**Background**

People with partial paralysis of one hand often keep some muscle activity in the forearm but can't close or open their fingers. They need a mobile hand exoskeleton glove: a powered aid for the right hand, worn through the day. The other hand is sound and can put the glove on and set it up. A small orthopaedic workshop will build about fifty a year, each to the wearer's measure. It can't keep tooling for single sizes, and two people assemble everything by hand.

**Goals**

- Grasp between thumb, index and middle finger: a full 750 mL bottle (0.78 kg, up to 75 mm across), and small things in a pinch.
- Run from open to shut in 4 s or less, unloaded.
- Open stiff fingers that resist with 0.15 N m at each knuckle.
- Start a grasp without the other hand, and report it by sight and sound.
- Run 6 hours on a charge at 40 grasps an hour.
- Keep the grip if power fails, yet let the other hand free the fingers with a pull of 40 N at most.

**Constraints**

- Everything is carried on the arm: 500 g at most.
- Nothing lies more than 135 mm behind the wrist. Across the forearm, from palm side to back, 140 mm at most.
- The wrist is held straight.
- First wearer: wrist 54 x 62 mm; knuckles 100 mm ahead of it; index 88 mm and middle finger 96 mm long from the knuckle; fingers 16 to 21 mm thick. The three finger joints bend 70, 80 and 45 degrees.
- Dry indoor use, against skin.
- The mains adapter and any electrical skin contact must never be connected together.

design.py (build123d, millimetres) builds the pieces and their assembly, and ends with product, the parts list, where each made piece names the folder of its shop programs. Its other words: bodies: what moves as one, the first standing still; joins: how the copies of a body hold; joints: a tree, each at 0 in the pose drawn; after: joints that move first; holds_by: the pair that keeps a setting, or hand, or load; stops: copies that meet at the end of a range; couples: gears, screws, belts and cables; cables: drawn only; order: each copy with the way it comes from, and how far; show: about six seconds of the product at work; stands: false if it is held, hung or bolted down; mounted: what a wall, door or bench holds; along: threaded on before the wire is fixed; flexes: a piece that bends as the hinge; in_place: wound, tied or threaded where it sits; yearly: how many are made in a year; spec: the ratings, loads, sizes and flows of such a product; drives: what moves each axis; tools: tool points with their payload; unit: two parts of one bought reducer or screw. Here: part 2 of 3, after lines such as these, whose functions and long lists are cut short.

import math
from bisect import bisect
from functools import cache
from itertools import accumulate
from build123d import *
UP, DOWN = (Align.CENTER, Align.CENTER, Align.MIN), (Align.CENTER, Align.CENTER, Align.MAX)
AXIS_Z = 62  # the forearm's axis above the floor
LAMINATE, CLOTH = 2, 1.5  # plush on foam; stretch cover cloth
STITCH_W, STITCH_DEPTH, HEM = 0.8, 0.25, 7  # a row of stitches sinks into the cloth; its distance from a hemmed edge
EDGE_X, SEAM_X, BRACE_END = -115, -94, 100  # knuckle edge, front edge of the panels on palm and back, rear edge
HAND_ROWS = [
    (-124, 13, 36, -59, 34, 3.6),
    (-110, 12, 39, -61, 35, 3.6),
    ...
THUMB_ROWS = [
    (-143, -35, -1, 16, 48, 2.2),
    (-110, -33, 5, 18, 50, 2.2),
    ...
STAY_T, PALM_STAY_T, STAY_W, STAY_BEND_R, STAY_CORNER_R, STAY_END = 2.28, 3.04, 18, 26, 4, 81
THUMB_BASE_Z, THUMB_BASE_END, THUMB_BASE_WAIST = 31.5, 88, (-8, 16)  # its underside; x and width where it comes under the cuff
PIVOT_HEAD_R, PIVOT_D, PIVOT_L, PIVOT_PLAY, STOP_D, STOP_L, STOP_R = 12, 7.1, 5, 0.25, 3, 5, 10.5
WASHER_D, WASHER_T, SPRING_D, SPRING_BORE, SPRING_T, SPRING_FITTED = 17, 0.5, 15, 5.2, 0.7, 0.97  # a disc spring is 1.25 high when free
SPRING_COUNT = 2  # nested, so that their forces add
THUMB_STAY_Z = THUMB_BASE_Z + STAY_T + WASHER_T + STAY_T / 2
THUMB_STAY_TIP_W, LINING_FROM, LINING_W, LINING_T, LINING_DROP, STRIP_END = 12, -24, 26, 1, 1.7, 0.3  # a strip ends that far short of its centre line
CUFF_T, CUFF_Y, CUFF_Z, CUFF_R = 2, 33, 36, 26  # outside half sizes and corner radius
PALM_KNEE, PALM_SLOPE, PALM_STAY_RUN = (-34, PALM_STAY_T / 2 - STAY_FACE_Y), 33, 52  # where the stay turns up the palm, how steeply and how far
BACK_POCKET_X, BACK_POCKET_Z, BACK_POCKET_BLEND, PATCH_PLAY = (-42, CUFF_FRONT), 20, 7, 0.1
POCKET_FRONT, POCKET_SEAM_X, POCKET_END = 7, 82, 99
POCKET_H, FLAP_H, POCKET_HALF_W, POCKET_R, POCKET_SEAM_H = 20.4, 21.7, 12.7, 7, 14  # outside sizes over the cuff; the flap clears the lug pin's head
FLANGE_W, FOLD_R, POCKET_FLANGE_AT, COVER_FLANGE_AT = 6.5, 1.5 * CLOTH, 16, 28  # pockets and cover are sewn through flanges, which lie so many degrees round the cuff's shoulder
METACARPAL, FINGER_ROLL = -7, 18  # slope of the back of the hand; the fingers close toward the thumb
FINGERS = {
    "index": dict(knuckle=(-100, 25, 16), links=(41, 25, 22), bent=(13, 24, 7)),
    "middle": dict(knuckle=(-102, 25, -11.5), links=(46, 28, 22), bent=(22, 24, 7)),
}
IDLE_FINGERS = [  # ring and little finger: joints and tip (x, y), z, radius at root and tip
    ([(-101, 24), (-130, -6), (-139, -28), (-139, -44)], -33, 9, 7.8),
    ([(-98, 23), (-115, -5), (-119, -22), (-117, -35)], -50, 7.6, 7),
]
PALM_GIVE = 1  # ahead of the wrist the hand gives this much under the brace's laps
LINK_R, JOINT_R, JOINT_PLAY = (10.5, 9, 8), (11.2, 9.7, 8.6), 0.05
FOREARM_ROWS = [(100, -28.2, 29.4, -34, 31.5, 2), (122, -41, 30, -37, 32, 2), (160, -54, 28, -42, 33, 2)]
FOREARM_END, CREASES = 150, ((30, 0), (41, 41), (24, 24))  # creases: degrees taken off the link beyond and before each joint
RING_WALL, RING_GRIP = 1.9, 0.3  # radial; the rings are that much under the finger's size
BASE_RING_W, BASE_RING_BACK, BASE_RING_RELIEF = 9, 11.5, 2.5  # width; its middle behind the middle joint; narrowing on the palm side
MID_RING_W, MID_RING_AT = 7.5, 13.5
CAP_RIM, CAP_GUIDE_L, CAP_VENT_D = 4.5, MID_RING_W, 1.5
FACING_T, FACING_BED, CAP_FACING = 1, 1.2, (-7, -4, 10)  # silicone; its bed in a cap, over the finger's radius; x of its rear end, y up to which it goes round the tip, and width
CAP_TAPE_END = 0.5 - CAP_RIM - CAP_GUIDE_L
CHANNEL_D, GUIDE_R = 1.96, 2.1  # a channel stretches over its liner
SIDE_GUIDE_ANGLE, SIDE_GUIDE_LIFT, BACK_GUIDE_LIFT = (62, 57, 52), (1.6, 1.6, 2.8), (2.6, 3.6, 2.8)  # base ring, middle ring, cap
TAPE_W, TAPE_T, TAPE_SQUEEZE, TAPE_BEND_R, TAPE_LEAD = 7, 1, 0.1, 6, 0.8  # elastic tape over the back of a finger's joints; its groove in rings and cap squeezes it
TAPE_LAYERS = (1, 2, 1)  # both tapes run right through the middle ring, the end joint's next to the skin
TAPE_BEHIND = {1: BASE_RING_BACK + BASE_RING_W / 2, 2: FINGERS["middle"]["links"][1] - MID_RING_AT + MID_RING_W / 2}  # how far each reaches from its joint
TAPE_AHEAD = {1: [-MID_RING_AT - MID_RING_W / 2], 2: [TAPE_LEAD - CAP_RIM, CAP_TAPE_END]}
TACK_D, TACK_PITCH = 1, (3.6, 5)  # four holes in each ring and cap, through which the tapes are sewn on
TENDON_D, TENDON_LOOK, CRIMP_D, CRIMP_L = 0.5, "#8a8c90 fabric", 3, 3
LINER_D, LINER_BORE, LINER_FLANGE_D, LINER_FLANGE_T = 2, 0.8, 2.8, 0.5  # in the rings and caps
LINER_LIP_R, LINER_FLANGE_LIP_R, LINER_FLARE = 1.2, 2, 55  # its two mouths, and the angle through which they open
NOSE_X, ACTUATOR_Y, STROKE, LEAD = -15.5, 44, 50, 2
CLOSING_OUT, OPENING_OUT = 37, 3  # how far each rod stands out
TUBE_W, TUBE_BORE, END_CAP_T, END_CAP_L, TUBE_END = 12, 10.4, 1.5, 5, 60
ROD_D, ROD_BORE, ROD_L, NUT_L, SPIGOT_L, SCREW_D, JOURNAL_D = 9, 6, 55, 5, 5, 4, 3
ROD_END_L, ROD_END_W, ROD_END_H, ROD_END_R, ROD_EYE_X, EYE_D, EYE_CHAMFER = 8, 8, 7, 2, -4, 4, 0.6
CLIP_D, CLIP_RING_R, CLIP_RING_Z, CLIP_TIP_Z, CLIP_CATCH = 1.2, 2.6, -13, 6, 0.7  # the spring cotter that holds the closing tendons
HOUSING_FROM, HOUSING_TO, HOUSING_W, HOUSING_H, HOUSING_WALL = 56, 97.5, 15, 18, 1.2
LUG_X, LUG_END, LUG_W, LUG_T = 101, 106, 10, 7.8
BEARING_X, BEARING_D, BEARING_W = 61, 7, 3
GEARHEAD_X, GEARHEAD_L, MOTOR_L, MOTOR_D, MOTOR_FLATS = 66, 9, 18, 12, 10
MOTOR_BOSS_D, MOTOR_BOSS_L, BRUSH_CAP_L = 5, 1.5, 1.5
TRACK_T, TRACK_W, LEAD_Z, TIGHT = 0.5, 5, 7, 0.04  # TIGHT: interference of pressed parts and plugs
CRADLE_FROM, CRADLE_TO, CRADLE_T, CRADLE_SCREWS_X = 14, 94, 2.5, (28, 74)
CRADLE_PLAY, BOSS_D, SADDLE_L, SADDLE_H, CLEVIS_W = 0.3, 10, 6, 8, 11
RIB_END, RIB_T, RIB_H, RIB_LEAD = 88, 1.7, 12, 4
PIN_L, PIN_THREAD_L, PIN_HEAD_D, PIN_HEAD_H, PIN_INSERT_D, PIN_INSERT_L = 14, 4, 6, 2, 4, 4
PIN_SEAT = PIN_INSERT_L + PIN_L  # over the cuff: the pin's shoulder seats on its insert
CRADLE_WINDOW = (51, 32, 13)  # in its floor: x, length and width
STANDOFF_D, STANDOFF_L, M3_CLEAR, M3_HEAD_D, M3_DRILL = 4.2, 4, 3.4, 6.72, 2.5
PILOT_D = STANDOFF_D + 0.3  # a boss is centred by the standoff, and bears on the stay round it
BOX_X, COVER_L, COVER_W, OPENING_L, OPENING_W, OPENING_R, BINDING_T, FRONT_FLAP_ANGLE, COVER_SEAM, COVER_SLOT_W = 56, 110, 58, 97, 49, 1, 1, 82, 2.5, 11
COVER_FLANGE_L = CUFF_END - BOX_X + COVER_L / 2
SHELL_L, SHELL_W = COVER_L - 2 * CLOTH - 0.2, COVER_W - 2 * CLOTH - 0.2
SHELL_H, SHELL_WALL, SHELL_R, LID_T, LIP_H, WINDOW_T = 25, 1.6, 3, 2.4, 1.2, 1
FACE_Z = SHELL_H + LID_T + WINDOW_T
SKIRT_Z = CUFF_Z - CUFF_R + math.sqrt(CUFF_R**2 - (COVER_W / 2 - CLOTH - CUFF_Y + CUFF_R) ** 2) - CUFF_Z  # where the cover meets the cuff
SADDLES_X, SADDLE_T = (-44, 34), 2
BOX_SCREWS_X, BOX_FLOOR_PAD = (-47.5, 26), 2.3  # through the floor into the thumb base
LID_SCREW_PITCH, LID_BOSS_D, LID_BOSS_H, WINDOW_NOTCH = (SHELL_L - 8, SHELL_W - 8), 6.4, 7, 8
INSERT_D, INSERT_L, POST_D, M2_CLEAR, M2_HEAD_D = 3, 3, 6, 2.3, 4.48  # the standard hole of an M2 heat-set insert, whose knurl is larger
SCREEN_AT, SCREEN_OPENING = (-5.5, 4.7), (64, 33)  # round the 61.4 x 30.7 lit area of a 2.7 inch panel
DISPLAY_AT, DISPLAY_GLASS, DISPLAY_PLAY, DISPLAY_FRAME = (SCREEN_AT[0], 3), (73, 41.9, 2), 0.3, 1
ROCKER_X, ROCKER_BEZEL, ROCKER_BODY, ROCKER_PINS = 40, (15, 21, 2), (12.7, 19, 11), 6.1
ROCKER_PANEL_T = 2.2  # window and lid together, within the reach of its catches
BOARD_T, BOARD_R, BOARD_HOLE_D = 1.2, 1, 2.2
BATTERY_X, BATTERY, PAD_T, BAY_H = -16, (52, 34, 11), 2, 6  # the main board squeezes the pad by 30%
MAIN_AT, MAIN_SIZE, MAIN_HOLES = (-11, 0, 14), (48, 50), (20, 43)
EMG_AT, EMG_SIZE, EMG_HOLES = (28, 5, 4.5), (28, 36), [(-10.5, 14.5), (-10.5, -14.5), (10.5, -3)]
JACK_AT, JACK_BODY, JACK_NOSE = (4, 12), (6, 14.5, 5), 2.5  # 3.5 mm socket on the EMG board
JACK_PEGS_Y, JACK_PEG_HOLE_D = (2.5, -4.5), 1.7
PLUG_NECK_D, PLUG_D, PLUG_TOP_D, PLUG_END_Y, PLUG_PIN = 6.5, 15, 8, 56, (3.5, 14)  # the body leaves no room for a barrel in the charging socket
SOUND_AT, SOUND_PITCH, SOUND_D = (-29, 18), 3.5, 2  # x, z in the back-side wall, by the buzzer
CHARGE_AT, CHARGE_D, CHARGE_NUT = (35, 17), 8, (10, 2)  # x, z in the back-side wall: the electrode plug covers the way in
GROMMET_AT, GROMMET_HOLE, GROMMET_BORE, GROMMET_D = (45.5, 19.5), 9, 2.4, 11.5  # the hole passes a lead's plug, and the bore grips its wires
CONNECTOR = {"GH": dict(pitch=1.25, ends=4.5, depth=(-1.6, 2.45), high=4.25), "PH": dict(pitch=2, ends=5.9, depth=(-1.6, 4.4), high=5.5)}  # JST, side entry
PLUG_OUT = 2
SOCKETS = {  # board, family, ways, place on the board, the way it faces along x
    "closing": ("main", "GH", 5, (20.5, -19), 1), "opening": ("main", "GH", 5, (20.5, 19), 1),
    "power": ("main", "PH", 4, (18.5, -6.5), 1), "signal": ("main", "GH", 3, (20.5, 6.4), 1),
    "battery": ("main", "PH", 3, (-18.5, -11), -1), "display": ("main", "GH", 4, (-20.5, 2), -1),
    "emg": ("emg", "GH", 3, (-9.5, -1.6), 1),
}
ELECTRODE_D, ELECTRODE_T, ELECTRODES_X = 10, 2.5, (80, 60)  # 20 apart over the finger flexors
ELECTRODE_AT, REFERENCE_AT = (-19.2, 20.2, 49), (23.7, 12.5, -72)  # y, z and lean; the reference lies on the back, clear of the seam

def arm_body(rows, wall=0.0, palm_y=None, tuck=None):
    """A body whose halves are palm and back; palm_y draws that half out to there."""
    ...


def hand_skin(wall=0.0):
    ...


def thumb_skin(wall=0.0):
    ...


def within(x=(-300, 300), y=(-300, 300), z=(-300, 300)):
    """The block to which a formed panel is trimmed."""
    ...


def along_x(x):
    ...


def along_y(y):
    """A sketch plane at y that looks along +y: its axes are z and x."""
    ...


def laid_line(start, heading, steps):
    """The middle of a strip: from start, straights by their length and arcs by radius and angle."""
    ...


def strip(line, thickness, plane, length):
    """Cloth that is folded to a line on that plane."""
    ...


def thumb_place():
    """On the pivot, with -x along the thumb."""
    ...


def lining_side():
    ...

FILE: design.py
def pocket_line(height):
    """The middle of a pocket's cloth, as y from the cuff's flat side and z: flange, fold, wall, corner, crown, and the same down again."""
    slope, wall_z, r = math.radians(POCKET_FLANGE_AT), POCKET_HALF_W - CLOTH / 2, POCKET_R - CLOTH / 2
    crease = (CUFF_R + CLOTH / 2 - (wall_z - CUFF_Z + CUFF_R) * math.sin(slope)) / math.cos(slope) - CUFF_R
    fold = FOLD_R * math.tan(math.pi / 4 - slope / 2)
    start = Vector(crease, -wall_z) - Vector(math.sin(slope), math.cos(slope)) * (fold + FLANGE_W)
    side = [FLANGE_W, (FOLD_R, POCKET_FLANGE_AT - 90), height - POCKET_R - crease - fold, (r, 90)]
    return laid_line(start, 90 - POCKET_FLANGE_AT, [*side, 2 * (wall_z - r), *side[::-1]])


def pocket_panel(x, height, hem=False):
    """A flat strip folded over the actuator, with a row of stitches along each flange and each shoulder."""
    line = pocket_line(height)
    cloth = strip(line, CLOTH, along_x(x[0]), x[1] - x[0])
    rows = [(line @ f, (line % f).rotate(Axis.Z, -90)) for run in (FLANGE_W / 2, FLANGE_W + POCKET_SEAM_H) for f in (run / line.length, 1 - run / line.length)]
    with BuildPart() as pocket:
        add(cloth)
        with BuildSketch(along_x(x[0])):
            with Locations([Location(at + out * (CLOTH / 2), (0, 0, math.degrees(math.atan2(out.Y, out.X)))) for at, out in rows]):
                Rectangle(2 * STITCH_DEPTH, STITCH_W)
        extrude(amount=x[1] - x[0], mode=Mode.SUBTRACT)
        if hem:
            with BuildSketch(along_x(x[0] + HEM)):
                with Locations((POCKET_R - CLOTH, 0)):
                    Rectangle(height, 4 * POCKET_HALF_W, align=(Align.MIN, Align.CENTER))
                RectangleRounded(2 * (height - STITCH_DEPTH), 2 * (POCKET_HALF_W - STITCH_DEPTH), POCKET_R - STITCH_DEPTH, mode=Mode.SUBTRACT)
            extrude(amount=STITCH_W, mode=Mode.SUBTRACT)
    return pocket.part


def make_actuator_pocket():
    """Both flanges are sewn to the cuff. It is open at both ends, and hemmed at the front. Without its pin, the actuator is lifted over its saddle and drawn out there."""
    return pocket_panel((POCKET_FRONT, POCKET_SEAM_X), POCKET_H, hem=True)


def make_pocket_flap():
    """Over the lug pin. One flange is sewn to the cuff; the other is faced with hook tape, and lies on its plush."""
    return pocket_panel((POCKET_SEAM_X, POCKET_END), FLAP_H)


def make_cradle():
    """y = 0 lies on the cuff. The tendons pull the actuator's tube into a saddle; a clevis takes the pin of its rear lug, and two ribs its moment."""
    axis, pin_x, gap = ACTUATOR_Y - CUFF_Y, NOSE_X + LUG_X, LUG_T + 2 * CRADLE_PLAY
    clevis_from, bay = NOSE_X + HOUSING_TO + CRADLE_PLAY, HOUSING_H + 2 * CRADLE_PLAY
    with BuildPart() as cradle:
        with BuildSketch() as rib:
            Polygon((CRADLE_FROM, 0), (RIB_END, 0), (RIB_END, RIB_H), (CRADLE_FROM + SADDLE_L, RIB_H), (CRADLE_FROM, RIB_H - RIB_LEAD), align=None)
            fillet(rib.vertices().filter_by(lambda v: v.Y > 0), 2)
        extrude(amount=bay / 2 + RIB_T, both=True)
        add(within(x=(CRADLE_FROM, clevis_from), y=(CRADLE_T, RIB_H), z=(-bay / 2, bay / 2)), mode=Mode.SUBTRACT)
        add(within(y=(axis - gap / 2, RIB_H), z=(-bay / 2, bay / 2)), mode=Mode.SUBTRACT)
        with BuildSketch(along_y(0)):
            with Locations([(0, x) for x in CRADLE_SCREWS_X]):
                Circle(BOSS_D / 2)
                Circle(PILOT_D / 2, mode=Mode.SUBTRACT)
        extrude(amount=-CUFF_T)
        with BuildSketch(along_x(CRADLE_FROM + 2)) as saddle:
            Rectangle(SADDLE_H, bay, align=(Align.MIN, Align.CENTER))
            with Locations((axis - TUBE_W / 2, 0)):
                Rectangle(TUBE_W, TUBE_W + 2 * CRADLE_PLAY, align=(Align.MIN, Align.CENTER), mode=Mode.SUBTRACT)
            chamfer(saddle.vertices().group_by(Axis.X)[-1].sort_by(Axis.Y)[1:3], 0.5)
        extrude(amount=SADDLE_L)
        with BuildSketch() as clevis:
            with Locations((clevis_from, 0)):
                Rectangle(CRADLE_TO - clevis_from, PIN_SEAT, align=Align.MIN)
            with Locations((clevis_from, axis)):
                Rectangle(NOSE_X + LUG_END + CRADLE_PLAY - clevis_from, gap, align=(Align.MIN, Align.CENTER), mode=Mode.SUBTRACT)
            chamfer(clevis.vertices().group_by(Axis.X)[0].sort_by(Axis.Y)[1:3], 0.4)
            fillet(clevis.vertices().group_by(Axis.X)[-1].sort_by(Axis.Y)[-1], 2)
        extrude(amount=CLEVIS_W / 2, both=True)
        with Locations(along_y(PIN_SEAT)), Locations((0, pin_x)):
            CounterSinkHole((EYE_D + CRADLE_PLAY) / 2, EYE_D / 2 + 0.45, PIN_L, 90)
        with Locations(Plane.XZ), Locations((pin_x, 0)):  # the pin's insert goes in from below
            CounterSinkHole(PIN_INSERT_D / 2 - 0.03, PIN_INSERT_D / 2 + 0.3, PIN_INSERT_L, 90)
        with BuildSketch(Plane.XZ), Locations((CRADLE_WINDOW[0], 0)):
            RectangleRounded(*CRADLE_WINDOW[1:], 3)
        extrude(amount=-CRADLE_T, mode=Mode.SUBTRACT)
        with Locations(along_y(CRADLE_T)), Locations([(0, x) for x in CRADLE_SCREWS_X]):
            CounterSinkHole(M3_CLEAR / 2, M3_HEAD_D / 2, counter_sink_angle=90)
    return cradle.part


# ---------------------------------------------------------------- rings and caps, along -x like the finger, palm toward -y

def guides(link):
    """Where the tendons pass a ring on that link of the finger (y, z): on the thumb side, on the other side, and on the back."""
    r, angle = LINK_R[link] + SIDE_GUIDE_LIFT[link], math.radians(SIDE_GUIDE_ANGLE[link])
    return [(-r * math.cos(angle), r * math.sin(angle)), (-r * math.cos(angle), -r * math.sin(angle)), (LINK_R[link] + BACK_GUIDE_LIFT[link], 0)]


def ring_section(link):
    *sides, back = guides(link)
    with BuildSketch() as ring:
        Circle(LINK_R[link] + RING_WALL)
        with Locations(sides):
            Circle(GUIDE_R)
        Polygon((LINK_R[link] - 1.5, -7), (back[0] + GUIDE_R, -3), (back[0] + GUIDE_R, 3), (LINK_R[link] - 1.5, 7), align=None)
        fillet(ring.vertices().filter_by(lambda v: v.X > back[0]), 1.5)
        Circle(LINK_R[link] - RING_GRIP, mode=Mode.SUBTRACT)
        with Locations(guides(link)):
            Circle(CHANNEL_D / 2, mode=Mode.SUBTRACT)
    return ring.sketch


def tape_top(link):
    return LINK_R[link] + TAPE_LAYERS[link] * TAPE_T


def tape_seat(link, x, tack_x):
    """The tapes' groove between two x, and the holes of the tack that sews them there."""
    with BuildPart() as room:
        add(within(x, (0, tape_top(link) - TAPE_SQUEEZE), (-TAPE_W / 2 - PATCH_PLAY, TAPE_W / 2 + PATCH_PLAY)))
        with BuildSketch(Plane.XZ), Locations(grid(TACK_PITCH, tack_x)):
            Circle(TACK_D / 2)
        extrude(amount=-2 * LINK_R[link])
    return room.part


def guide_ring(link, width, relief=0):
    outline = ring_section(link)
    with BuildPart() as ring:
        with BuildSketch(Plane.YZ):
            add(outline)
        extrude(amount=width / 2, both=True)
        chamfer(ring.edges().filter_by(GeomType.CIRCLE).filter_by(lambda e: abs(e.radius - LINK_R[link] + RING_GRIP) < 1e-3), 0.4)
        ends = ring.faces().filter_by(Axis.X)
        chamfer([e for end in ends for e in end.outer_wire().edges()], 0.5)
        if relief:  # lets the middle joint fold
            with BuildSketch():
                Polygon((-width / 2, -5), (-width / 2, -15), (-width / 2 + relief * 4 / 3, -15), align=None)
            extrude(amount=20, both=True, mode=Mode.SUBTRACT)
        with BuildSketch(along_x(LINER_FLANGE_T - width / 2)):  # seats of the liners' flanges
            with Locations(guides(link)):
                Circle(LINER_FLANGE_D / 2 + 0.1)
        extrude(amount=-width, mode=Mode.SUBTRACT)
        add(tape_seat(link, (-width, width), 0), mode=Mode.SUBTRACT)
    return ring.part


def make_base_ring():
    return guide_ring(0, BASE_RING_W, BASE_RING_RELIEF)


def make_middle_ring():
    return guide_ring(1, MID_RING_W)


def cap_pad(top, play=0.0):
    """The room for the facing on a cap's pad, from its bed out to that radius."""
    bed, tip = LINK_R[2] + FACING_BED, FINGERS["index"]["links"][2]
    with BuildPart() as pad:
        with BuildSketch():
            with Locations((LINK_R[2] - tip, 0)):
                Circle(top)
                Rectangle(tip, 2 * top, align=(Align.MIN, Align.CENTER))
                Circle(bed, mode=Mode.SUBTRACT)
                Rectangle(tip, 2 * bed, align=(Align.MIN, Align.CENTER), mode=Mode.SUBTRACT)
            Rectangle(4 * tip, 2 * top, align=(Align.CENTER, Align.MIN), mode=Mode.INTERSECT)
        revolve(axis=Axis.X)
        add(within((-2 * tip, CAP_FACING[0] - play), (-2 * tip, CAP_FACING[1] - play), (play - CAP_FACING[2] / 2, CAP_FACING[2] / 2 - play)), mode=Mode.INTERSECT)
    return pad.part


def make_cap_facing():
    """Silicone, in the place of the cap."""
    return cap_pad(LINK_R[2] + FACING_BED + FACING_T, PATCH_PLAY)


def make_fingertip_cap():
    """Its origin is the finger's end joint."""
    r, tip = LINK_R[2], FINGERS["index"]["links"][2]
    outline = ring_section(2)
    with BuildPart() as cap:
        with BuildSketch():
            with Locations((r - tip, 0)):
                Circle(r + RING_WALL - 0.2)
                Rectangle(tip - r - CAP_RIM - 1, 2 * (r + RING_WALL - 0.2), align=(Align.MIN, Align.CENTER))
                Circle(r - RING_GRIP, mode=Mode.SUBTRACT)
                Rectangle(tip, 2 * (r - RING_GRIP), align=(Align.MIN, Align.CENTER), mode=Mode.SUBTRACT)
            Rectangle(2 * tip + 10, r + RING_WALL, align=(Align.CENTER, Align.MIN), mode=Mode.INTERSECT)
        revolve(axis=Axis.X)
        with BuildSketch(along_x(-CAP_RIM)):
            add(outline)
        extrude(amount=-CAP_GUIDE_L)
        with BuildSketch(along_x(LINER_FLANGE_T - CAP_RIM - CAP_GUIDE_L)):  # seats of the liners' flanges and the crimps
            with Locations(guides(2)):
                Circle(GUIDE_R + 0.05)
        extrude(amount=-2 * CRIMP_L, mode=Mode.SUBTRACT)
        rim = cap.faces().sort_by(Axis.X)[-1]
        chamfer(rim.outer_wire().edges() + rim.edges().filter_by(GeomType.CIRCLE).filter_by(lambda e: abs(e.radius - r + RING_GRIP) < 1e-3), 0.4)
        add(tape_seat(2, (CAP_TAPE_END - PATCH_PLAY, 0), (CAP_TAPE_END - CAP_RIM) / 2), mode=Mode.SUBTRACT)
        add(cap_pad(r + FACING_BED + 2 * FACING_T), mode=Mode.SUBTRACT)  # recess of the facing
        with BuildSketch(along_x(-tip + 1)):
            Circle(CAP_VENT_D / 2)
        extrude(amount=-5, mode=Mode.SUBTRACT)
    return cap.part


def over_joint(level, turn, radius, ahead):
    """Where a tape that runs at that level on a link, which is turned back by turn, meets its tangent from a point ahead to the joint."""
    normal = Vector(ahead).normalized().rotate(Axis.Z, -math.degrees(math.acos(radius / Vector(ahead).length))).rotate(Axis.Z, turn)
    return Vector((radius - level * normal.Y) / normal.X, level).rotate(Axis.Z, -turn)


def tape_line(joint):
    """The middle of a tape, in the place of the link beyond its joint."""
    bent, before, beyond = FINGERS["index"]["bent"][joint], LINK_R[joint - 1] + TAPE_T / 2, tape_top(joint) - TAPE_T / 2
    ahead = [Vector(x, beyond) for x in TAPE_AHEAD[joint]]
    over = over_joint(before, bent, max(JOINT_R[joint] + TAPE_T / 2, beyond), ahead[0])
    return Wire(FilletPolyline(Vector(TAPE_BEHIND[joint], before).rotate(Axis.Z, -bent), over, *ahead, radius=TAPE_BEND_R).edges())


def joint_tape(joint):
    """Non-roll elastic, which stretches to more than twice its length and here by 40%. At both ends it is sewn through the whole width of a ring or cap, and ties them against the tendons' drag.
    The opening tendon runs in a furrow along its middle. Its weft is stiff, and spreads the tendon's 1.4 N a mm over the whole width: 0.2 MPa on the joint."""
    line = tape_line(joint)
    furrow = strip(line, 2 * TAPE_T, Plane.XY.offset(-STITCH_W / 2), STITCH_W) - strip(line, TAPE_T - 2 * STITCH_DEPTH, Plane.XY.offset(-TAPE_W), 2 * TAPE_W)
    blank = strip(line, TAPE_T, Plane.XY.offset(-TAPE_W / 2), TAPE_W)
    with BuildPart() as tape:
        add(blank)
        add(furrow.solids().sort_by(Axis.Y)[-1], mode=Mode.SUBTRACT)
    return tape.part


def make_middle_joint_tape():
    return joint_tape(1)


def make_end_joint_tape():
    return joint_tape(2)


def liner(length):
    """Along +x from under its flange, which lies toward the fingertip, against the cord's drag."""
    flare, bore = math.radians(LINER_FLARE), LINER_BORE / 2
    front, rear = ([(x, bore + r * (1 - math.cos(flare))), (x + way * r * math.sin(flare), bore)] for x, way, r in ((-LINER_FLANGE_T, 1, LINER_FLANGE_LIP_R), (length, -1, LINER_LIP_R)))
    with BuildPart() as tube:
        with BuildSketch():
            with BuildLine():
                Polyline(rear[0], (length, LINER_D / 2), (0, LINER_D / 2), (0, LINER_FLANGE_D / 2), (-LINER_FLANGE_T, LINER_FLANGE_D / 2), front[0])
                RadiusArc(*front, -LINER_FLANGE_LIP_R)
                Line(front[1], rear[1])
                RadiusArc(*rear, LINER_LIP_R)
            make_face()
        revolve(axis=Axis.X)
    return tube.part


def make_liner():
    return liner(MID_RING_W - LINER_FLANGE_T)


def make_long_liner():
    return liner(BASE_RING_W - LINER_FLANGE_T)


def make_crimp():
    """It is squeezed onto the cord behind a stop knot."""
    with BuildPart() as crimp:
        with BuildSketch(Plane.YZ):
            Circle(CRIMP_D / 2)
            Circle(TENDON_D / 2 + 0.05, mode=Mode.SUBTRACT)
        extrude(amount=-CRIMP_L)
    return crimp.part


# ---------------------------------------------------------------- the wearer's hand, a prop

def limb(a, b, ra, rb):
    a, b = Vector(a), Vector(b)
    return Solid.make_cone(ra, rb, (b - a).length, Plane(a, z_dir=b - a)) if ra != rb else Solid.make_cylinder(ra, (b - a).length, Plane(a, z_dir=b - a))


def make_hand():
    """Forearm and palm, with the two fingers that aren't driven."""
    rows = [(x, y0, y1, z0, z1, 2) if x > PALM_KNEE[0] else (x, y0 + PALM_GIVE, y1 - PALM_GIVE, z0 + PALM_GIVE, z1 - PALM_GIVE, n) for x, y0, y1, z0, z1, n in HAND_ROWS[1:-1]] + FOREARM_ROWS
    with BuildPart() as hand:
        add(arm_body(rows, LAMINATE + 0.05))
        add(within(x=(SEAM_X + 1, FOREARM_END)), mode=Mode.INTERSECT)
        for finger in FINGERS.values():
            x, y, z = finger["knuckle"]
            add(limb((x, y, z), (SEAM_X + 5, y, z), JOINT_R[0] - 0.8, JOINT_R[0] - 0.8))
        for joints, z, root, tip in IDLE_FINGERS:
            radii = [root + (tip - root) * k / 3 for k in range(4)]
            add(limb((*joints[0], z), (SEAM_X + 5, joints[0][1], z), root - 0.3, root - 0.3))
            for a, b, ra, rb in zip(joints, joints[1:], radii, radii[1:]):
                add(limb((*a, z), (*b, z), ra - 0.15, rb - 0.15))
            for joint, r in zip(joints, radii):
                with Locations((*joint, z)):
                    Sphere(r)
        with Locations([finger["knuckle"] for finger in FINGERS.values()]):
            Sphere(JOINT_R[0])
    return hand.part


def make_thumb():
    """It fills the splint below the lining."""
    side = [(x, z - LINING_T) for x, z in lining_side()]
    with BuildPart() as thumb:
        add(thumb_skin(2 * LAMINATE + 0.05))
        with BuildSketch(Plane(thumb_place() * Location(Plane.XZ))):
            Polygon((side[0][0], 0), *side, (THUMB_ROWS[0][0], side[-1][1]), (THUMB_ROWS[0][0], 0), align=None)
        extrude(amount=2 * LINING_W, both=True, mode=Mode.INTERSECT)
        add(hand_skin(-0.5), mode=Mode.SUBTRACT)
    return thumb.part


def finger_link(link, length):
    """From its own joint along -x: a socket for the ball before it, a crease on the palm side, and the next ball or the fingertip."""
    r = LINK_R[link]
    with BuildPart() as bone:
        with BuildSketch():
            with BuildLine():
                if link == 2:
                    Polyline((-length, 0), (0, 0), (0, r), (r - length, r))
                    RadiusArc((r - length, r), (-length, 0), -r)
                else:
                    Polyline((0, 0), (0, r), (7 - length, r), (-length, JOINT_R[link + 1] - 0.2), (-length, 0), close=True)
            make_face()
        revolve(axis=Axis.X)
        with BuildSketch():
            for x, joint, way in [(0, link, -1), (-length, link + 1, 1)][:1 if link == 2 else 2]:
                lean = math.tan(math.radians(CREASES[joint][way > 0]))
                Polygon(*[(x, 0), (x + way * 15 * lean, -15), (x, -15)][::-way], align=None)
        extrude(amount=15, both=True, mode=Mode.SUBTRACT)
        if link < 2:
            with Locations((-length, 0, 0)):
                Sphere(JOINT_R[link + 1])
        Sphere(JOINT_R[link] + JOINT_PLAY, mode=Mode.SUBTRACT)
    return bone.part


def make_index_base():
    return finger_link(0, FINGERS["index"]["links"][0])


def make_index_middle():
    return finger_link(1, FINGERS["index"]["links"][1])


def make_long_finger_base():
    return finger_link(0, FINGERS["middle"]["links"][0])


def make_long_finger_middle():
    return finger_link(1, FINGERS["middle"]["links"][1])


def make_fingertip():
    return finger_link(2, FINGERS["index"]["links"][2])


# ---------------------------------------------------------------- linear actuator, one bought unit, drawn shut

def make_actuator_tube():
    with BuildPart() as tube:
        with BuildSketch(along_x(END_CAP_T)):
            RectangleRounded(TUBE_W, TUBE_W, 1)
            Rectangle(TUBE_BORE, TUBE_BORE, mode=Mode.SUBTRACT)
        extrude(amount=TUBE_END - END_CAP_T)
        with BuildSketch(along_y(0)):  # the end cap's studs snap in here
            with Locations((0, END_CAP_L - 1.5)):
                Circle(1)
        extrude(amount=TUBE_W, both=True, mode=Mode.SUBTRACT)
    return tube.part


def make_actuator_end_cap():
    """Also the rod's bush."""
    with BuildPart() as cap:
        with BuildSketch(Plane.YZ):
            RectangleRounded(TUBE_W, TUBE_W, 1)
        extrude(amount=END_CAP_T)
        with BuildSketch(along_x(END_CAP_T)):
            Rectangle(TUBE_BORE + TIGHT, TUBE_BORE + TIGHT)
        extrude(amount=END_CAP_L - END_CAP_T)
        with BuildSketch(along_y(0)):
            with Locations((0, END_CAP_L - 1.5)):
                Circle(1)
        extrude(amount=TUBE_W / 2, both=True)
        with BuildSketch(Plane.YZ):
            Circle(ROD_D / 2 + 0.05)
        extrude(amount=END_CAP_L, mode=Mode.SUBTRACT)
    return cap.part


def make_actuator_housing():
    with BuildPart() as housing:
        with BuildSketch(along_x(HOUSING_FROM)):
            RectangleRounded(HOUSING_W, HOUSING_H, 2)
        extrude(amount=HOUSING_TO - HOUSING_FROM)
        with BuildSketch(along_y(0)) as lug:
            with Locations((0, HOUSING_TO)):
                Rectangle(LUG_W, LUG_END - HOUSING_TO, align=(Align.CENTER, Align.MIN))
            fillet(lug.vertices().group_by(Axis.Y)[-1], 3)
            with Locations((0, LUG_X)):
                Circle(EYE_D / 2 + 0.03, mode=Mode.SUBTRACT)
        extrude(amount=LUG_T / 2, both=True)
        with BuildSketch(along_x(HOUSING_FROM)):  # socket of the tube
            RectangleRounded(TUBE_W - TIGHT, TUBE_W - TIGHT, 1)
        extrude(amount=TUBE_END - HOUSING_FROM, mode=Mode.SUBTRACT)
        with BuildSketch(along_x(TUBE_END)):
            Circle(BEARING_D / 2 - 0.5)
        extrude(amount=GEARHEAD_X - TUBE_END, mode=Mode.SUBTRACT)
        with BuildSketch(along_x(BEARING_X)):  # seat of the thrust bearing
            Circle((BEARING_D - TIGHT) / 2)
        extrude(amount=BEARING_W, mode=Mode.SUBTRACT)
        with BuildSketch(along_x(GEARHEAD_X)):
            Rectangle(MOTOR_FLATS - TIGHT, MOTOR_D - TIGHT)
        extrude(amount=HOUSING_TO - HOUSING_WALL - GEARHEAD_X, mode=Mode.SUBTRACT)
        with BuildSketch(along_x(TUBE_END)):  # way of the wires
            with Locations((0, LEAD_Z - 1)):
                Rectangle(6, 3.4)
        extrude(amount=HOUSING_TO - HOUSING_WALL - TUBE_END, mode=Mode.SUBTRACT)
        with BuildSketch(along_x(HOUSING_TO)):  # a pad holds the motor against its gearhead
            Circle(2)
        extrude(amount=GEARHEAD_X + GEARHEAD_L + MOTOR_L + BRUSH_CAP_L - HOUSING_TO)
        with BuildSketch(along_x(HOUSING_TO)):
            with Locations((0, LEAD_Z)):
                SlotOverall(6, 1.4)
        extrude(amount=-HOUSING_WALL, mode=Mode.SUBTRACT)
    return housing.part


def make_actuator_motor():
    with BuildPart() as motor:
        with BuildSketch(along_x(GEARHEAD_X + GEARHEAD_L)):
            Circle(MOTOR_D / 2)
            Rectangle(MOTOR_FLATS, 2 * MOTOR_D, mode=Mode.INTERSECT)
        extrude(amount=MOTOR_L)
        with BuildSketch(along_x(GEARHEAD_X + GEARHEAD_L)):  # its boss locates it in the gearhead
            Circle((MOTOR_BOSS_D - TIGHT) / 2)
        extrude(amount=-MOTOR_BOSS_L)
        with BuildSketch(along_x(GEARHEAD_X + GEARHEAD_L + MOTOR_L)):  # brush cap and tags
            Circle(2.5)
            with GridLocations(0, 8, 1, 2):
                Rectangle(1.5, 0.4)
        extrude(amount=BRUSH_CAP_L)
    return motor.part


def make_actuator_gearhead():
    """Three plates on pillars, with the spur stages between them."""
    with BuildPart() as gearhead:
        for x in (GEARHEAD_X, GEARHEAD_X + (GEARHEAD_L - 0.8) / 2, GEARHEAD_X + GEARHEAD_L - 0.8):
            with BuildSketch(along_x(x)):
                Rectangle(MOTOR_FLATS, MOTOR_D)
            extrude(amount=0.8)
        with BuildSketch(along_x(GEARHEAD_X)):
            with Locations((3.5, 4.5), (-3.5, -4.5)):
                Circle(1.2)
            Circle(3.2)
            with Locations((-2, 3.2), (2, -3.2)):
                Circle(2.5)
        extrude(amount=GEARHEAD_L)
        with BuildSketch(along_x(GEARHEAD_X)):
            Circle(JOURNAL_D / 2 + 0.03)
        extrude(amount=4.05, mode=Mode.SUBTRACT)
        with BuildSketch(along_x(GEARHEAD_X + GEARHEAD_L)):
            Circle(MOTOR_BOSS_D / 2)
        extrude(amount=-MOTOR_BOSS_L, mode=Mode.SUBTRACT)
    return gearhead.part


def make_actuator_bearing():
    """683: 3 x 7 x 3."""
    with BuildPart() as bearing:
        with BuildSketch(along_x(BEARING_X)):
            Circle(BEARING_D / 2)
            Circle(JOURNAL_D / 2 + 0.01, mode=Mode.SUBTRACT)
        extrude(amount=BEARING_W)
    return bearing.part


def make_actuator_track():
    """The film potentiometer, which also marks both ends of the stroke."""
    with BuildPart() as track:
        with Locations((END_CAP_L, 0, TUBE_BORE / 2)):
            Box(TUBE_END - END_CAP_L, TRACK_W, TRACK_T, align=(Align.MIN, Align.CENTER, Align.MAX))
    return track.part


def make_actuator_screw():
    with BuildPart() as screw:
        for d, x0, x1 in [(SCREW_D, SPIGOT_L + 0.5, BEARING_X - 0.03), (JOURNAL_D, TUBE_END, GEARHEAD_X + 4), (SCREW_D, BEARING_X + BEARING_W + 0.03, GEARHEAD_X - 0.5)]:
            with BuildSketch(along_x(x0)):
                Circle(d / 2)
            extrude(amount=x1 - x0)
    return screw.part


def make_actuator_nut():
    """Square, so that it can't turn in the tube; it carries the potentiometer's wiper."""
    with BuildPart() as nut:
        with BuildSketch(along_x(ROD_L)):
            Rectangle(TUBE_BORE - 0.1, TUBE_BORE - 0.1)
            with Locations((0, TUBE_BORE / 2)):
                Rectangle(TRACK_W + 0.4, 2 * TRACK_T + 0.1, mode=Mode.SUBTRACT)
        extrude(amount=NUT_L)
        with BuildSketch(along_x(ROD_L)):
            Circle(ROD_BORE / 2)
        extrude(amount=-SPIGOT_L)
        with BuildSketch(along_x(ROD_L + NUT_L)):
            Circle(SCREW_D / 2 + 0.03)
        extrude(amount=-NUT_L - SPIGOT_L, mode=Mode.SUBTRACT)
    return nut.part


def make_actuator_rod():
    with BuildPart() as rod:
        with BuildSketch(Plane.YZ):
            Circle(ROD_D / 2)
            Circle(ROD_BORE / 2, mode=Mode.SUBTRACT)
        extrude(amount=ROD_L)
    return rod.part


def make_actuator_rod_end():
    # The units are ordered with a cross hole through the eye, for a spring cotter
    with BuildPart() as end:
        with BuildSketch(Plane.YZ):
            RectangleRounded(ROD_END_W, ROD_END_H, ROD_END_R)
        extrude(amount=-ROD_END_L)
        chamfer(end.faces().sort_by(Axis.X)[0].edges(), 0.6)
        with BuildSketch(Plane.YZ):
            Circle(ROD_BORE / 2)
        extrude(amount=SPIGOT_L)
        with Locations([Location((ROD_EYE_X, side * ROD_END_W / 2, 0), (-side * 90, 0, 0)) for side in (-1, 1)]):
            CounterSinkHole(EYE_D / 2, EYE_D / 2 + EYE_CHAMFER, ROD_END_W / 2, 90)
        with Locations((ROD_EYE_X, 0, 0)):
            Hole(CLIP_D / 2 + 0.05)
    return end.part


def make_release_clip():
    """A spring cotter, along z from the middle of the rod's eye. The closing tendons are looped round its straight leg inside the eye, and its waved leg snaps over the rod end's nose."""
    nose, top = -ROD_END_L - ROD_EYE_X - CLIP_D / 2, ROD_END_H / 2
    waves = [(-2 * CLIP_RING_R, CLIP_RING_Z), (-2 * CLIP_RING_R, CLIP_RING_Z + 2), (nose + 2, -top - 3), (nose, 0.4 - top), (nose, top - 0.4), (nose + CLIP_CATCH + 0.3, top + 1.4), (nose - 0.5, CLIP_TIP_Z + 1)]
    with BuildPart() as clip:
        with BuildLine(Plane.XZ):
            Line((0, CLIP_TIP_Z), (0, CLIP_RING_Z))
            CenterArc((-CLIP_RING_R, CLIP_RING_Z), CLIP_RING_R, 0, -180)
            FilletPolyline(*waves, radius=CLIP_D)
        with BuildSketch(Plane.XY.offset(CLIP_TIP_Z)):
            Circle(CLIP_D / 2)
        sweep()
    return clip.part

def make_lug_pin():
    """A shoulder screw: the lug bears on its plain shank, which seats on an insert in the cradle."""
    with BuildPart() as pin:
        Cylinder(EYE_D / 2 - 0.01, PIN_L, align=DOWN)
        Cylinder(1.5, PIN_L + PIN_THREAD_L, align=DOWN)  # M3
        Cylinder(PIN_HEAD_D / 2, PIN_HEAD_H, align=UP)
        chamfer(pin.faces().sort_by(Axis.Z)[0].edges() + pin.faces().sort_by(Axis.Z)[-1].edges(), 0.3)
        with BuildSketch(Plane.XY.offset(PIN_HEAD_H)):
            RegularPolygon(1, 6, major_radius=False)
        extrude(amount=-1.5, mode=Mode.SUBTRACT)
    return pin.part


# ---------------------------------------------------------------- control box

def grid(pitch, x=0):
    return [(x + i * pitch[0] / 2, j * pitch[1] / 2) for i in (-1, 1) for j in (-1, 1)]


def board_posts():
    """Where each board is screwed down: x, y and the height of its underside."""
    return ([(x, y, MAIN_AT[2]) for x, y in grid(MAIN_HOLES, MAIN_AT[0])],
            [(EMG_AT[0] + x, EMG_AT[1] + y, EMG_AT[2]) for x, y in EMG_HOLES])


def jack_axis():
    """x and z of the electrode plug in the box."""
    return EMG_AT[0] + JACK_AT[0], EMG_AT[2] + BOARD_T + JACK_BODY[2] / 2


def make_box_shell():
    inside = (SHELL_L - 2 * SHELL_WALL, SHELL_W - 2 * SHELL_WALL)
    posts = [p for board in board_posts() for p in board]
    with BuildPart() as shell:
        with BuildSketch():
            RectangleRounded(SHELL_L, SHELL_W, SHELL_R)
        extrude(amount=SHELL_H)
        with BuildSketch(Plane.XY.offset(SHELL_WALL)):
            RectangleRounded(*inside, SHELL_R - SHELL_WALL)
        extrude(amount=SHELL_H, mode=Mode.SUBTRACT)
        with BuildSketch(Plane.XY.offset(SHELL_H)):  # corner bosses for the lid
            with Locations(grid(LID_SCREW_PITCH)):
                RectangleRounded(LID_BOSS_D, LID_BOSS_D, 0.7)
        extrude(amount=-LID_BOSS_H)
        with BuildSketch(Plane.XY.offset(SHELL_WALL)):  # the battery's bay; its lead leaves over the front wall
            with Locations((BATTERY_X, 0)):
                RectangleRounded(BATTERY[0] + 3.4, BATTERY[1] + 3.4, 1.5)
                Rectangle(BATTERY[0] + 1, BATTERY[1] + 1, mode=Mode.SUBTRACT)
        extrude(amount=BAY_H)
        for x, y, z in posts:
            with Locations((x, y, 0)):
                Cylinder(POST_D / 2, z, align=UP)
        for x in SADDLES_X:  # they sit on the cuff's shoulders
            with BuildSketch(along_x(x)):
                Rectangle(SHELL_W - 2, -SKIRT_Z - 3, align=(Align.CENTER, Align.MAX))
                with Locations((0, -CUFF_Z)):
                    RectangleRounded(2 * CUFF_Y, 2 * CUFF_Z, CUFF_R, mode=Mode.SUBTRACT)
                Rectangle(2 * (CUFF_Y - CUFF_R) + 12, 10, mode=Mode.SUBTRACT)
            extrude(amount=SADDLE_T / 2, both=True)
        with BuildSketch(Plane.XY.offset(BOX_FLOOR_PAD)):  # two feet stand on the thumb base, through the cuff
            with Locations([(x, 0) for x in BOX_SCREWS_X]):
                Circle(BOSS_D / 2)
        extrude(amount=-BOX_FLOOR_PAD - (CUFF_Z - THUMB_BASE_Z - STAY_T))
        with BuildSketch(Plane.XY.offset(-0.2)):
            with Locations([(x, 0) for x in BOX_SCREWS_X]):
                Circle(PILOT_D / 2)
        extrude(amount=-CUFF_T - 1, mode=Mode.SUBTRACT)
        with Locations([(x, 0, BOX_FLOOR_PAD) for x in BOX_SCREWS_X]):
            CounterSinkHole(M3_CLEAR / 2, M3_HEAD_D / 2, BOX_FLOOR_PAD + 1, 90)
        with Locations(posts + [(x, y, SHELL_H) for x, y in grid(LID_SCREW_PITCH)]):
            CounterSinkHole(INSERT_D / 2 - 0.03, INSERT_D / 2 + 0.3, INSERT_L + 0.6, 90)
        with BuildSketch(along_y(SHELL_W / 2)):
            with Locations(jack_axis()[::-1]):
                Circle(PLUG_NECK_D / 2 + 0.3)
            with Locations(SOUND_AT[::-1]), GridLocations(SOUND_PITCH, SOUND_PITCH, 2, 3):
                Circle(SOUND_D / 2)
            with Locations(CHARGE_AT[::-1]):
                Circle(CHARGE_D / 2 + 0.2)
        extrude(amount=-SHELL_WALL, mode=Mode.SUBTRACT)
        with BuildSketch():
            with Locations([(GROMMET_AT[0], side * GROMMET_AT[1]) for side in (-1, 1)]):
                Circle(GROMMET_HOLE / 2)
        extrude(amount=SHELL_WALL, mode=Mode.SUBTRACT)
    return shell.part


def rocker_cutout():
    with BuildSketch() as cutout:
        with Locations((ROCKER_X, 0)):
            Rectangle(ROCKER_BODY[0] + 0.3, ROCKER_BODY[1] + 0.3)
    return cutout.sketch


def make_box_lid():
    """z = 0 lies on the shell's rim. The display is taped under its opening, in a low frame."""
    lip = (SHELL_L - 2 * SHELL_WALL - 0.5, SHELL_W - 2 * SHELL_WALL - 0.5)
    with BuildPart() as lid:
        with BuildSketch():
            RectangleRounded(SHELL_L, SHELL_W, SHELL_R)
        extrude(amount=LID_T)
        chamfer(lid.faces().sort_by(Axis.Z)[-1].edges(), 0.4)
        with BuildSketch():  # the lip locates it in the shell
            Rectangle(*lip)
            Rectangle(lip[0] - 2.4, lip[1] - 2.4, mode=Mode.SUBTRACT)
            with Locations(grid(LID_SCREW_PITCH)):
                Rectangle(LID_BOSS_D + 1, LID_BOSS_D + 1, mode=Mode.SUBTRACT)
        extrude(amount=-LIP_H)
        chamfer(lid.edges().group_by(Axis.Z)[0], 0.3)
        with BuildSketch():
            with Locations(DISPLAY_AT):
                Rectangle(*[side + 2 * (DISPLAY_PLAY + DISPLAY_FRAME) for side in DISPLAY_GLASS[:2]])
                Rectangle(*[side + 2 * DISPLAY_PLAY for side in DISPLAY_GLASS[:2]], mode=Mode.SUBTRACT)
        extrude(amount=-DISPLAY_FRAME)
        with BuildSketch():
            with Locations(SCREEN_AT):
                RectangleRounded(*SCREEN_OPENING, 1)
            add(rocker_cutout())
        extrude(amount=LID_T, mode=Mode.SUBTRACT)
        with BuildSketch():
            with Locations((ROCKER_X, 0)):
                RectangleRounded(ROCKER_BODY[0] + 2, ROCKER_BODY[1] + 5, 1)
        extrude(amount=LID_T + WINDOW_T - ROCKER_PANEL_T, mode=Mode.SUBTRACT)
        with Locations([(x, y, LID_T) for x, y in grid(LID_SCREW_PITCH)]):
            CounterSinkHole(M2_CLEAR / 2, M2_HEAD_D / 2, counter_sink_angle=90)
    return lid.part


def make_window():
    with BuildPart() as window:
        with BuildSketch():
            RectangleRounded(COVER_L - 4 * CLOTH, COVER_W - 4 * CLOTH, 2)
            add(rocker_cutout(), mode=Mode.SUBTRACT)
            with Locations(grid([pitch + WINDOW_NOTCH - M2_HEAD_D - 0.5 for pitch in LID_SCREW_PITCH])):  # the lid's screws come out past it
                RectangleRounded(WINDOW_NOTCH, WINDOW_NOTCH, M2_HEAD_D / 2, mode=Mode.SUBTRACT)
        extrude(amount=WINDOW_T)
    return window.part


def cover_flange():
    """The height in the box at which a side flap folds outward, and the middle of the flange that lies on the cuff from there, as y and z on the back."""
    slope, y = math.radians(COVER_FLANGE_AT), (COVER_W - CLOTH) / 2
    z = (CUFF_R + CLOTH / 2 - (y - CUFF_Y + CUFF_R) * math.cos(slope)) / math.sin(slope) - CUFF_R + FOLD_R * math.tan(slope / 2)
    return z, laid_line((y, z), -90, [(FOLD_R, COVER_FLANGE_AT), FLANGE_W])


def cover_flaps():
    """The cover's four flaps: the way each faces, its distance from the middle, the angle of its fold,
    and its outline with u along the fold and v down from the fold's end. A third number is the radius of the arc that leads there.
    On the back, a slot goes round the electrode plug and the charging socket."""
    top = FACE_Z - CLOTH
    end_x, side_y, slope = COVER_L / 2 - 2 * CLOTH, COVER_W / 2 - 2 * CLOTH, math.radians(FRONT_FLAP_ANGLE)
    skirt, half, crown = top - cover_flange()[0], COVER_W / 2 - CLOTH - 0.1, CUFF_Y - CUFF_R
    front = (top + CLOTH * math.cos(slope)) / math.sin(slope)
    side = [(-end_x, 0), (-end_x, 1), (-COVER_L / 2, 1), (-COVER_L / 2 - skirt / math.tan(slope), skirt), (COVER_L / 2, skirt), (COVER_L / 2, 1), (end_x, 1), (end_x, 0)]
    return [
        (90, side_y, 90, [(-u, v) for u, v in side[::-1]], [(-x, top - z) for x, z in (jack_axis(), CHARGE_AT)]),
        (-90, side_y, 90, side, []),
        (0, end_x, 90, [(-side_y, 0), (-side_y, 1), (-half, 1), (-half, top), (half, top), (half, 1), (side_y, 1), (side_y, 0)], []),
        (180, end_x, FRONT_FLAP_ANGLE, [(-side_y, 0), (-side_y, 1), (-half, 1), (-half, front - SKIRT_Z), (-crown, front, CUFF_R), (crown, front),
                                        (half, front - SKIRT_Z, CUFF_R), (half, 1), (side_y, 1), (side_y, 0)], []),
    ]


def make_box_cover():
    """One cross of cloth with an open face; its flaps fold down over the box. The flange on the palm side is sewn to the cuff,
    and the one on the back hooks onto its plush: with the electrode plug drawn, the cover folds back and frees the lid."""
    flange = strip(cover_flange()[1], CLOTH, along_x(-COVER_L / 2), COVER_FLANGE_L)
    with BuildPart() as cover:
        with BuildSketch(Plane.XY.offset(FACE_Z)):
            Rectangle(COVER_L - 4 * CLOTH, COVER_W - 4 * CLOTH)
            RectangleRounded(OPENING_L, OPENING_W, OPENING_R, mode=Mode.SUBTRACT)
        extrude(amount=CLOTH)
        for facing, reach, angle, outline, opening in cover_flaps():
            hinge = Rot(0, 0, facing) * Pos(reach, 0, FACE_Z - CLOTH)
            with BuildSketch(Plane(hinge * Location(along_x(0)))):
                with Locations((0, CLOTH)):
                    Rectangle(2 * outline[-1][0], CLOTH, align=(Align.CENTER, Align.MIN))
            revolve(axis=Axis.Y.located(hinge), revolution_arc=angle)
            with BuildSketch(Plane(hinge * Rot(0, angle, 0) * Pos(0, 0, CLOTH))):
                with BuildLine():
                    for a, b in zip(outline, outline[1:] + outline[:1]):
                        RadiusArc(a[1::-1], b[1::-1], b[2]) if len(b) > 2 else Line(a[1::-1], b[1::-1])
                make_face()
                if opening:
                    SlotArc(Edge.make_line(*[end[::-1] for end in opening]), COVER_SLOT_W, mode=Mode.SUBTRACT)
            extrude(amount=CLOTH, dir=Plane(hinge * Rot(0, angle, 0)).z_dir)
            with BuildSketch(Plane(hinge * Rot(0, angle, 0) * Pos(0, 0, 2 * CLOTH))):  # a row of stitches along the fold
                with Locations((COVER_SEAM, 0)):
                    Rectangle(STITCH_W, 2 * outline[-1][0])
            extrude(amount=-STITCH_DEPTH, mode=Mode.SUBTRACT)
        add([flange, flange.mirror(Plane.XZ)])
    return cover.part


def make_box_binding():
    with BuildPart() as binding:
        with BuildSketch():
            RectangleRounded(COVER_L, COVER_W, 2)
            RectangleRounded(OPENING_L, OPENING_W, OPENING_R, mode=Mode.SUBTRACT)
        extrude(amount=BINDING_T)
        with BuildSketch(Plane.XY.offset(BINDING_T)):  # stitched round the window
            RectangleRounded(OPENING_L + 3 + 2 * STITCH_W, OPENING_W + 3 + 2 * STITCH_W, 2 + STITCH_W)
            RectangleRounded(OPENING_L + 3, OPENING_W + 3, 2, mode=Mode.SUBTRACT)
        extrude(amount=-STITCH_DEPTH, mode=Mode.SUBTRACT)
    return binding.part


def make_battery_pad():
    with BuildPart() as pad:
        with BuildSketch():
            RectangleRounded(BATTERY[0] - 12, BATTERY[1] - 4, 2)
        extrude(amount=PAD_T)
    return pad.part


def bare_board(size, holes):
    with BuildPart() as board:
        with BuildSketch():
            RectangleRounded(*size, BOARD_R)
            with Locations(holes):
                Circle(BOARD_HOLE_D / 2, mode=Mode.SUBTRACT)
        extrude(amount=BOARD_T)
    return board.part


def make_main_board():
    return bare_board(MAIN_SIZE, grid(MAIN_HOLES))


def make_emg_board():
    with BuildPart() as board:
        add(bare_board(EMG_SIZE, EMG_HOLES))
        with Locations([(JACK_AT[0], JACK_AT[1] + y, 0) for y in JACK_PEGS_Y]):
            Hole(JACK_PEG_HOLE_D / 2)
    return board.part


# ---------------------------------------------------------------- bought electrics and fasteners

def make_display():
    """z = 0 is the face of its glass; its adapter board lies behind."""
    with BuildPart() as display:
        Box(*DISPLAY_GLASS[:2], DISPLAY_GLASS[2] + BOARD_T, align=DOWN)
        with Locations((-6, 0, -DISPLAY_GLASS[2] - BOARD_T)):  # its converter
            Box(24, 20, 1, align=DOWN)
    return display.part


def make_battery():
    with BuildPart() as battery:
        Box(*BATTERY, align=UP)
        fillet(battery.edges().filter_by(Axis.X), 2)
    return battery.part


def make_rocker_switch():
    with BuildPart() as rocker:
        Box(*ROCKER_BODY, align=DOWN)
        with Locations([(0, side * 3.5, -ROCKER_BODY[2]) for side in (-1, 1)]):
            Box(4.8, 0.8, ROCKER_PINS, align=DOWN)
        Box(*ROCKER_BEZEL, align=UP)
        chamfer(rocker.faces().sort_by(Axis.Z)[-1].edges(), 0.8)
        with BuildSketch(Plane.YZ):  # the key, pressed down at one end
            Polygon((-8.3, 1), (8.3, 1), (8.3, 2.3), (0, 2.9), (-7.8, 5), (-8.3, 3), align=None)
        extrude(amount=5, both=True)
    return rocker.part


def make_charging_socket():
    with BuildPart() as socket:
        Cylinder(5, 2, align=UP)
        Cylinder(CHARGE_D / 2, 8, align=DOWN)
        Cylinder(3.25, 13, align=DOWN)
        with Locations((0, 0, 2)):
            Cylinder(2.8, 9, align=DOWN, mode=Mode.SUBTRACT)
        Cylinder(1, 8, align=DOWN)
    return socket.part


def make_socket_nut():
    with BuildPart() as nut:
        with BuildSketch():
            RegularPolygon(CHARGE_NUT[0] / 2, 6, major_radius=False)
            Circle(CHARGE_D / 2, mode=Mode.SUBTRACT)
        extrude(amount=CHARGE_NUT[1])
    return nut.part


def make_electrode_socket():
    """3.5 mm, three poles; it opens toward +y."""
    with BuildPart() as socket:
        with Locations((0, -JACK_NOSE / 2, 0)):
            Box(*JACK_BODY, align=UP)
        with BuildSketch(along_y((JACK_BODY[1] + JACK_NOSE) / 2)):
            with Locations((JACK_BODY[2] / 2, 0)):
                Circle(JACK_BODY[2] / 2 - 0.05)
        extrude(amount=-JACK_NOSE)
        with BuildSketch(along_y((JACK_BODY[1] + JACK_NOSE) / 2)):
            with Locations((JACK_BODY[2] / 2, 0)):
                Circle(PLUG_PIN[0] / 2 - 0.01)
        extrude(amount=-PLUG_PIN[1] - 0.5, mode=Mode.SUBTRACT)
    return socket.part


def plug_seat():
    """y of the socket's mouth in the box."""
    return EMG_AT[1] + JACK_AT[1] + (JACK_BODY[1] + JACK_NOSE) / 2


def make_electrode_plug():
    """Along y from the socket's mouth."""
    neck, end = COVER_W / 2 + 0.7 - plug_seat(), PLUG_END_Y - plug_seat()
    with BuildPart() as plug:
        with BuildSketch():
            Polygon((0, -PLUG_PIN[1]), (PLUG_PIN[0] / 2 - 0.7, -PLUG_PIN[1]), (PLUG_PIN[0] / 2, 1 - PLUG_PIN[1]), (PLUG_PIN[0] / 2, 0), (PLUG_NECK_D / 2, 0), (PLUG_NECK_D / 2, neck),
                    (PLUG_D / 2, neck), (PLUG_D / 2, end - 14), (PLUG_TOP_D / 2, end - 1), (PLUG_TOP_D / 2 - 1, end), (0, end), align=None)
        revolve(axis=Axis.Y)
    return plug.part


def make_electrode():
    """A padded dry contact; z = 0 lies on the skin."""
    with BuildPart() as electrode:
        Cylinder(ELECTRODE_D / 2, ELECTRODE_T, align=UP)
        chamfer(electrode.faces().sort_by(Axis.Z)[-1].edges(), 0.8)
    return electrode.part


def plug_size(family, ways):
    kind = CONNECTOR[family]
    return (ways - 1) * kind["pitch"] + kind["ends"] - 2, kind["high"] - 1.4


def board_socket(family, ways):
    """It opens toward +x; a key in its roof lets the plug in one way only."""
    kind, (wide, high) = CONNECTOR[family], plug_size(family, ways)
    back, front = kind["depth"]
    with BuildPart() as socket:
        with Locations(((back + front) / 2, 0, 0)):
            Box(front - back, wide + 2, kind["high"], align=UP)
        with BuildSketch(along_x(front)):
            with Locations((0, kind["high"] / 2)):
                Rectangle(wide, high)
                Rectangle(1.5, kind["high"] / 2, align=(Align.CENTER, Align.MIN))
        extrude(amount=back + 1 - front, mode=Mode.SUBTRACT)
    return socket.part


def lead_plug(family, ways):
    kind, (wide, high) = CONNECTOR[family], plug_size(family, ways)
    back, front = kind["depth"]
    with BuildPart() as plug:
        with BuildSketch(along_x(back + 1)):
            with Locations((0, kind["high"] / 2)):
                Rectangle(wide + TIGHT, high + TIGHT)
                Rectangle(1.5, kind["high"] / 2, align=(Align.CENTER, Align.MIN))
        extrude(amount=front + PLUG_OUT - back - 1)
    return plug.part


def make_actuator_socket():
    return board_socket("GH", 5)


def make_actuator_plug():
    return lead_plug("GH", 5)


def make_signal_socket():
    return board_socket("GH", 3)


def make_signal_plug():
    return lead_plug("GH", 3)


def make_display_socket():
    return board_socket("GH", 4)


def make_display_plug():
    return lead_plug("GH", 4)


def make_power_socket():
    return board_socket("PH", 4)


def make_power_plug():
    return lead_plug("PH", 4)


def make_battery_socket():
    return board_socket("PH", 3)


def make_battery_plug():
    return lead_plug("PH", 3)


def make_grommet():
    with BuildPart() as grommet:
        Cylinder(GROMMET_HOLE / 2, SHELL_WALL, align=UP)
        with Locations((0, 0, -1), (0, 0, SHELL_WALL)):
            Cylinder(GROMMET_D / 2, 1, align=UP)
        Hole(GROMMET_BORE / 2)
    return grommet.part


def sleeve(d, bore, length, align):
    with BuildPart() as part:
        Cylinder(d / 2, length, align=align)
        Hole(bore / 2)
    return part.part


def make_insert():
    return sleeve(INSERT_D, 2, INSERT_L, DOWN)


def make_cradle_insert():
    return sleeve(PIN_INSERT_D, 3, PIN_INSERT_L, DOWN)


def make_standoff():
    return sleeve(STANDOFF_D, 3, STANDOFF_L, UP)


def make_pivot_standoff():
    return sleeve(PIVOT_D, 5, PIVOT_L, UP)


def make_friction_washer():
    return sleeve(WASHER_D, PIVOT_D + PIVOT_PLAY, WASHER_T, UP)


def make_stop_pin():
    with BuildPart() as pin:
        Cylinder(STOP_D / 2, STOP_L, align=UP)
        chamfer(pin.edges().filter_by(GeomType.CIRCLE), 0.3)
    return pin.part


def make_pivot_screw():
    with BuildPart() as screw:
        with BuildSketch(Plane.XZ):
            with BuildLine():
                Polyline((1.9, 2.75), (0, 2.75), (0, -6), (2.5, -6), (2.5, 0), (4.75, 0), (4.75, 0.4))
                RadiusArc((4.75, 0.4), (1.9, 2.75), -5)
            make_face()
        revolve(axis=Axis.Z)
        with BuildSketch(Plane.XY.offset(2.75)):
            RegularPolygon(1.5, 6, major_radius=False)
        extrude(amount=-1.6, mode=Mode.SUBTRACT)
    return screw.part


def countersunk_screw(d, head_d, length, key):
    with BuildPart() as screw:
        Cylinder(d / 2, length, align=DOWN)
        Cone(d / 2, head_d / 2, (head_d - d) / 2, align=DOWN)
        with BuildSketch():
            RegularPolygon(key / 2, 6, major_radius=False)
        extrude(amount=-0.36 * d, mode=Mode.SUBTRACT)
    return screw.part


def make_cradle_screw():
    return countersunk_screw(3, M3_HEAD_D, 6, 2)


def make_lid_screw():
    return countersunk_screw(2, M2_HEAD_D, 5, 1.3)


def make_board_screw():
    with BuildPart() as screw:
        Cylinder(2, 1.6, align=UP)
        fillet(screw.faces().sort_by(Axis.Z)[-1].edges(), 0.8)
        Cylinder(1, 4, align=DOWN)
        with BuildSketch(Plane.XY.offset(1.6)):
            Rectangle(2, 0.5)
            Rectangle(0.5, 2)
        extrude(amount=-1, mode=Mode.SUBTRACT)
    return screw.part


# ---------------------------------------------------------------- places

ARM = Pos(0, 0, AXIS_Z)
BOX = ARM * Pos(BOX_X, 0, CUFF_Z)
SIDES = [ARM * Rot(180, 0, 0), ARM]  # +y turned to the palm, and to the back
CASES = [ARM * Pos(NOSE_X, side * ACTUATOR_Y, 0) for side in (-1, 1)]  # closing, opening
RODS = [case * Pos(-out, 0, 0) for case, out in zip(CASES, (CLOSING_OUT, OPENING_OUT))]
OUTWARD = Rot(-90, 0, 0)  # z along +y


def link_places(finger):
    places, at = [], ARM * Pos(finger["knuckle"]) * Rot(-FINGER_ROLL, 0, METACARPAL)
    for length, bent in zip(finger["links"], finger["bent"]):
        places.append(at := at * Rot(0, 0, bent))
        at = at * Pos(-length, 0, 0)
    return places


LINKS = {name: link_places(finger) for name, finger in FINGERS.items()}
BASE_RINGS = {name: LINKS[name][0] * Pos(BASE_RING_BACK - finger["links"][0], 0, 0) for name, finger in FINGERS.items()}
MID_RINGS = {name: LINKS[name][1] * Pos(-MID_RING_AT, 0, 0) for name in FINGERS}
CRIMPS = [LINKS[name][2] * Pos(-CAP_RIM - CAP_GUIDE_L, y, z) for name in FINGERS for y, z in guides(2)]
LONG_LINERS = [BASE_RINGS[name] * Pos(LINER_FLANGE_T - BASE_RING_W / 2, y, z) for name in FINGERS for y, z in guides(0)]
LINERS = [place * Pos(LINER_FLANGE_T + x, y, z) for name in FINGERS
          for link, place, x in [(1, MID_RINGS[name], -MID_RING_W / 2), (2, LINKS[name][2], -CAP_RIM - CAP_GUIDE_L)] for y, z in guides(link)]
THUMB = ARM * thumb_place()
SPRINGS = [THUMB * Pos(0, 0, THUMB_STAY_Z + STAY_T / 2 + k * SPRING_T) for k in range(SPRING_COUNT)]
BOARDS = {"main": BOX * Pos(MAIN_AT), "emg": BOX * Pos(EMG_AT)}
PORTS = {name: BOARDS[board] * Location((*at, BOARD_T), (0, 0, 90 - 90 * way)) for name, (board, _, _, at, way) in SOCKETS.items()}
POSTS = [BOX * Pos(p) for board in board_posts() for p in board]
DISPLAY = BOX * Pos(*DISPLAY_AT, SHELL_H)
LID_POSTS = [BOX * Pos(x, y, SHELL_H) for x, y in grid(LID_SCREW_PITCH)]
CHARGE = BOX * Pos(CHARGE_AT[0], SHELL_W / 2, CHARGE_AT[1]) * OUTWARD
ELECTRODES = [ARM * Location((x, y, z), (lean, 0, 0)) for x, (y, z, lean) in [*[(x, ELECTRODE_AT) for x in ELECTRODES_X], (ELECTRODES_X[0], REFERENCE_AT)]]
CLIP = RODS[0] * Pos(ROD_EYE_X, 0, 0)

if __name__ == "__main__":
    pocket, flap, cradle, crimp, electrode = make_actuator_pocket(), make_pocket_flap(), make_cradle(), make_crimp(), make_electrode()
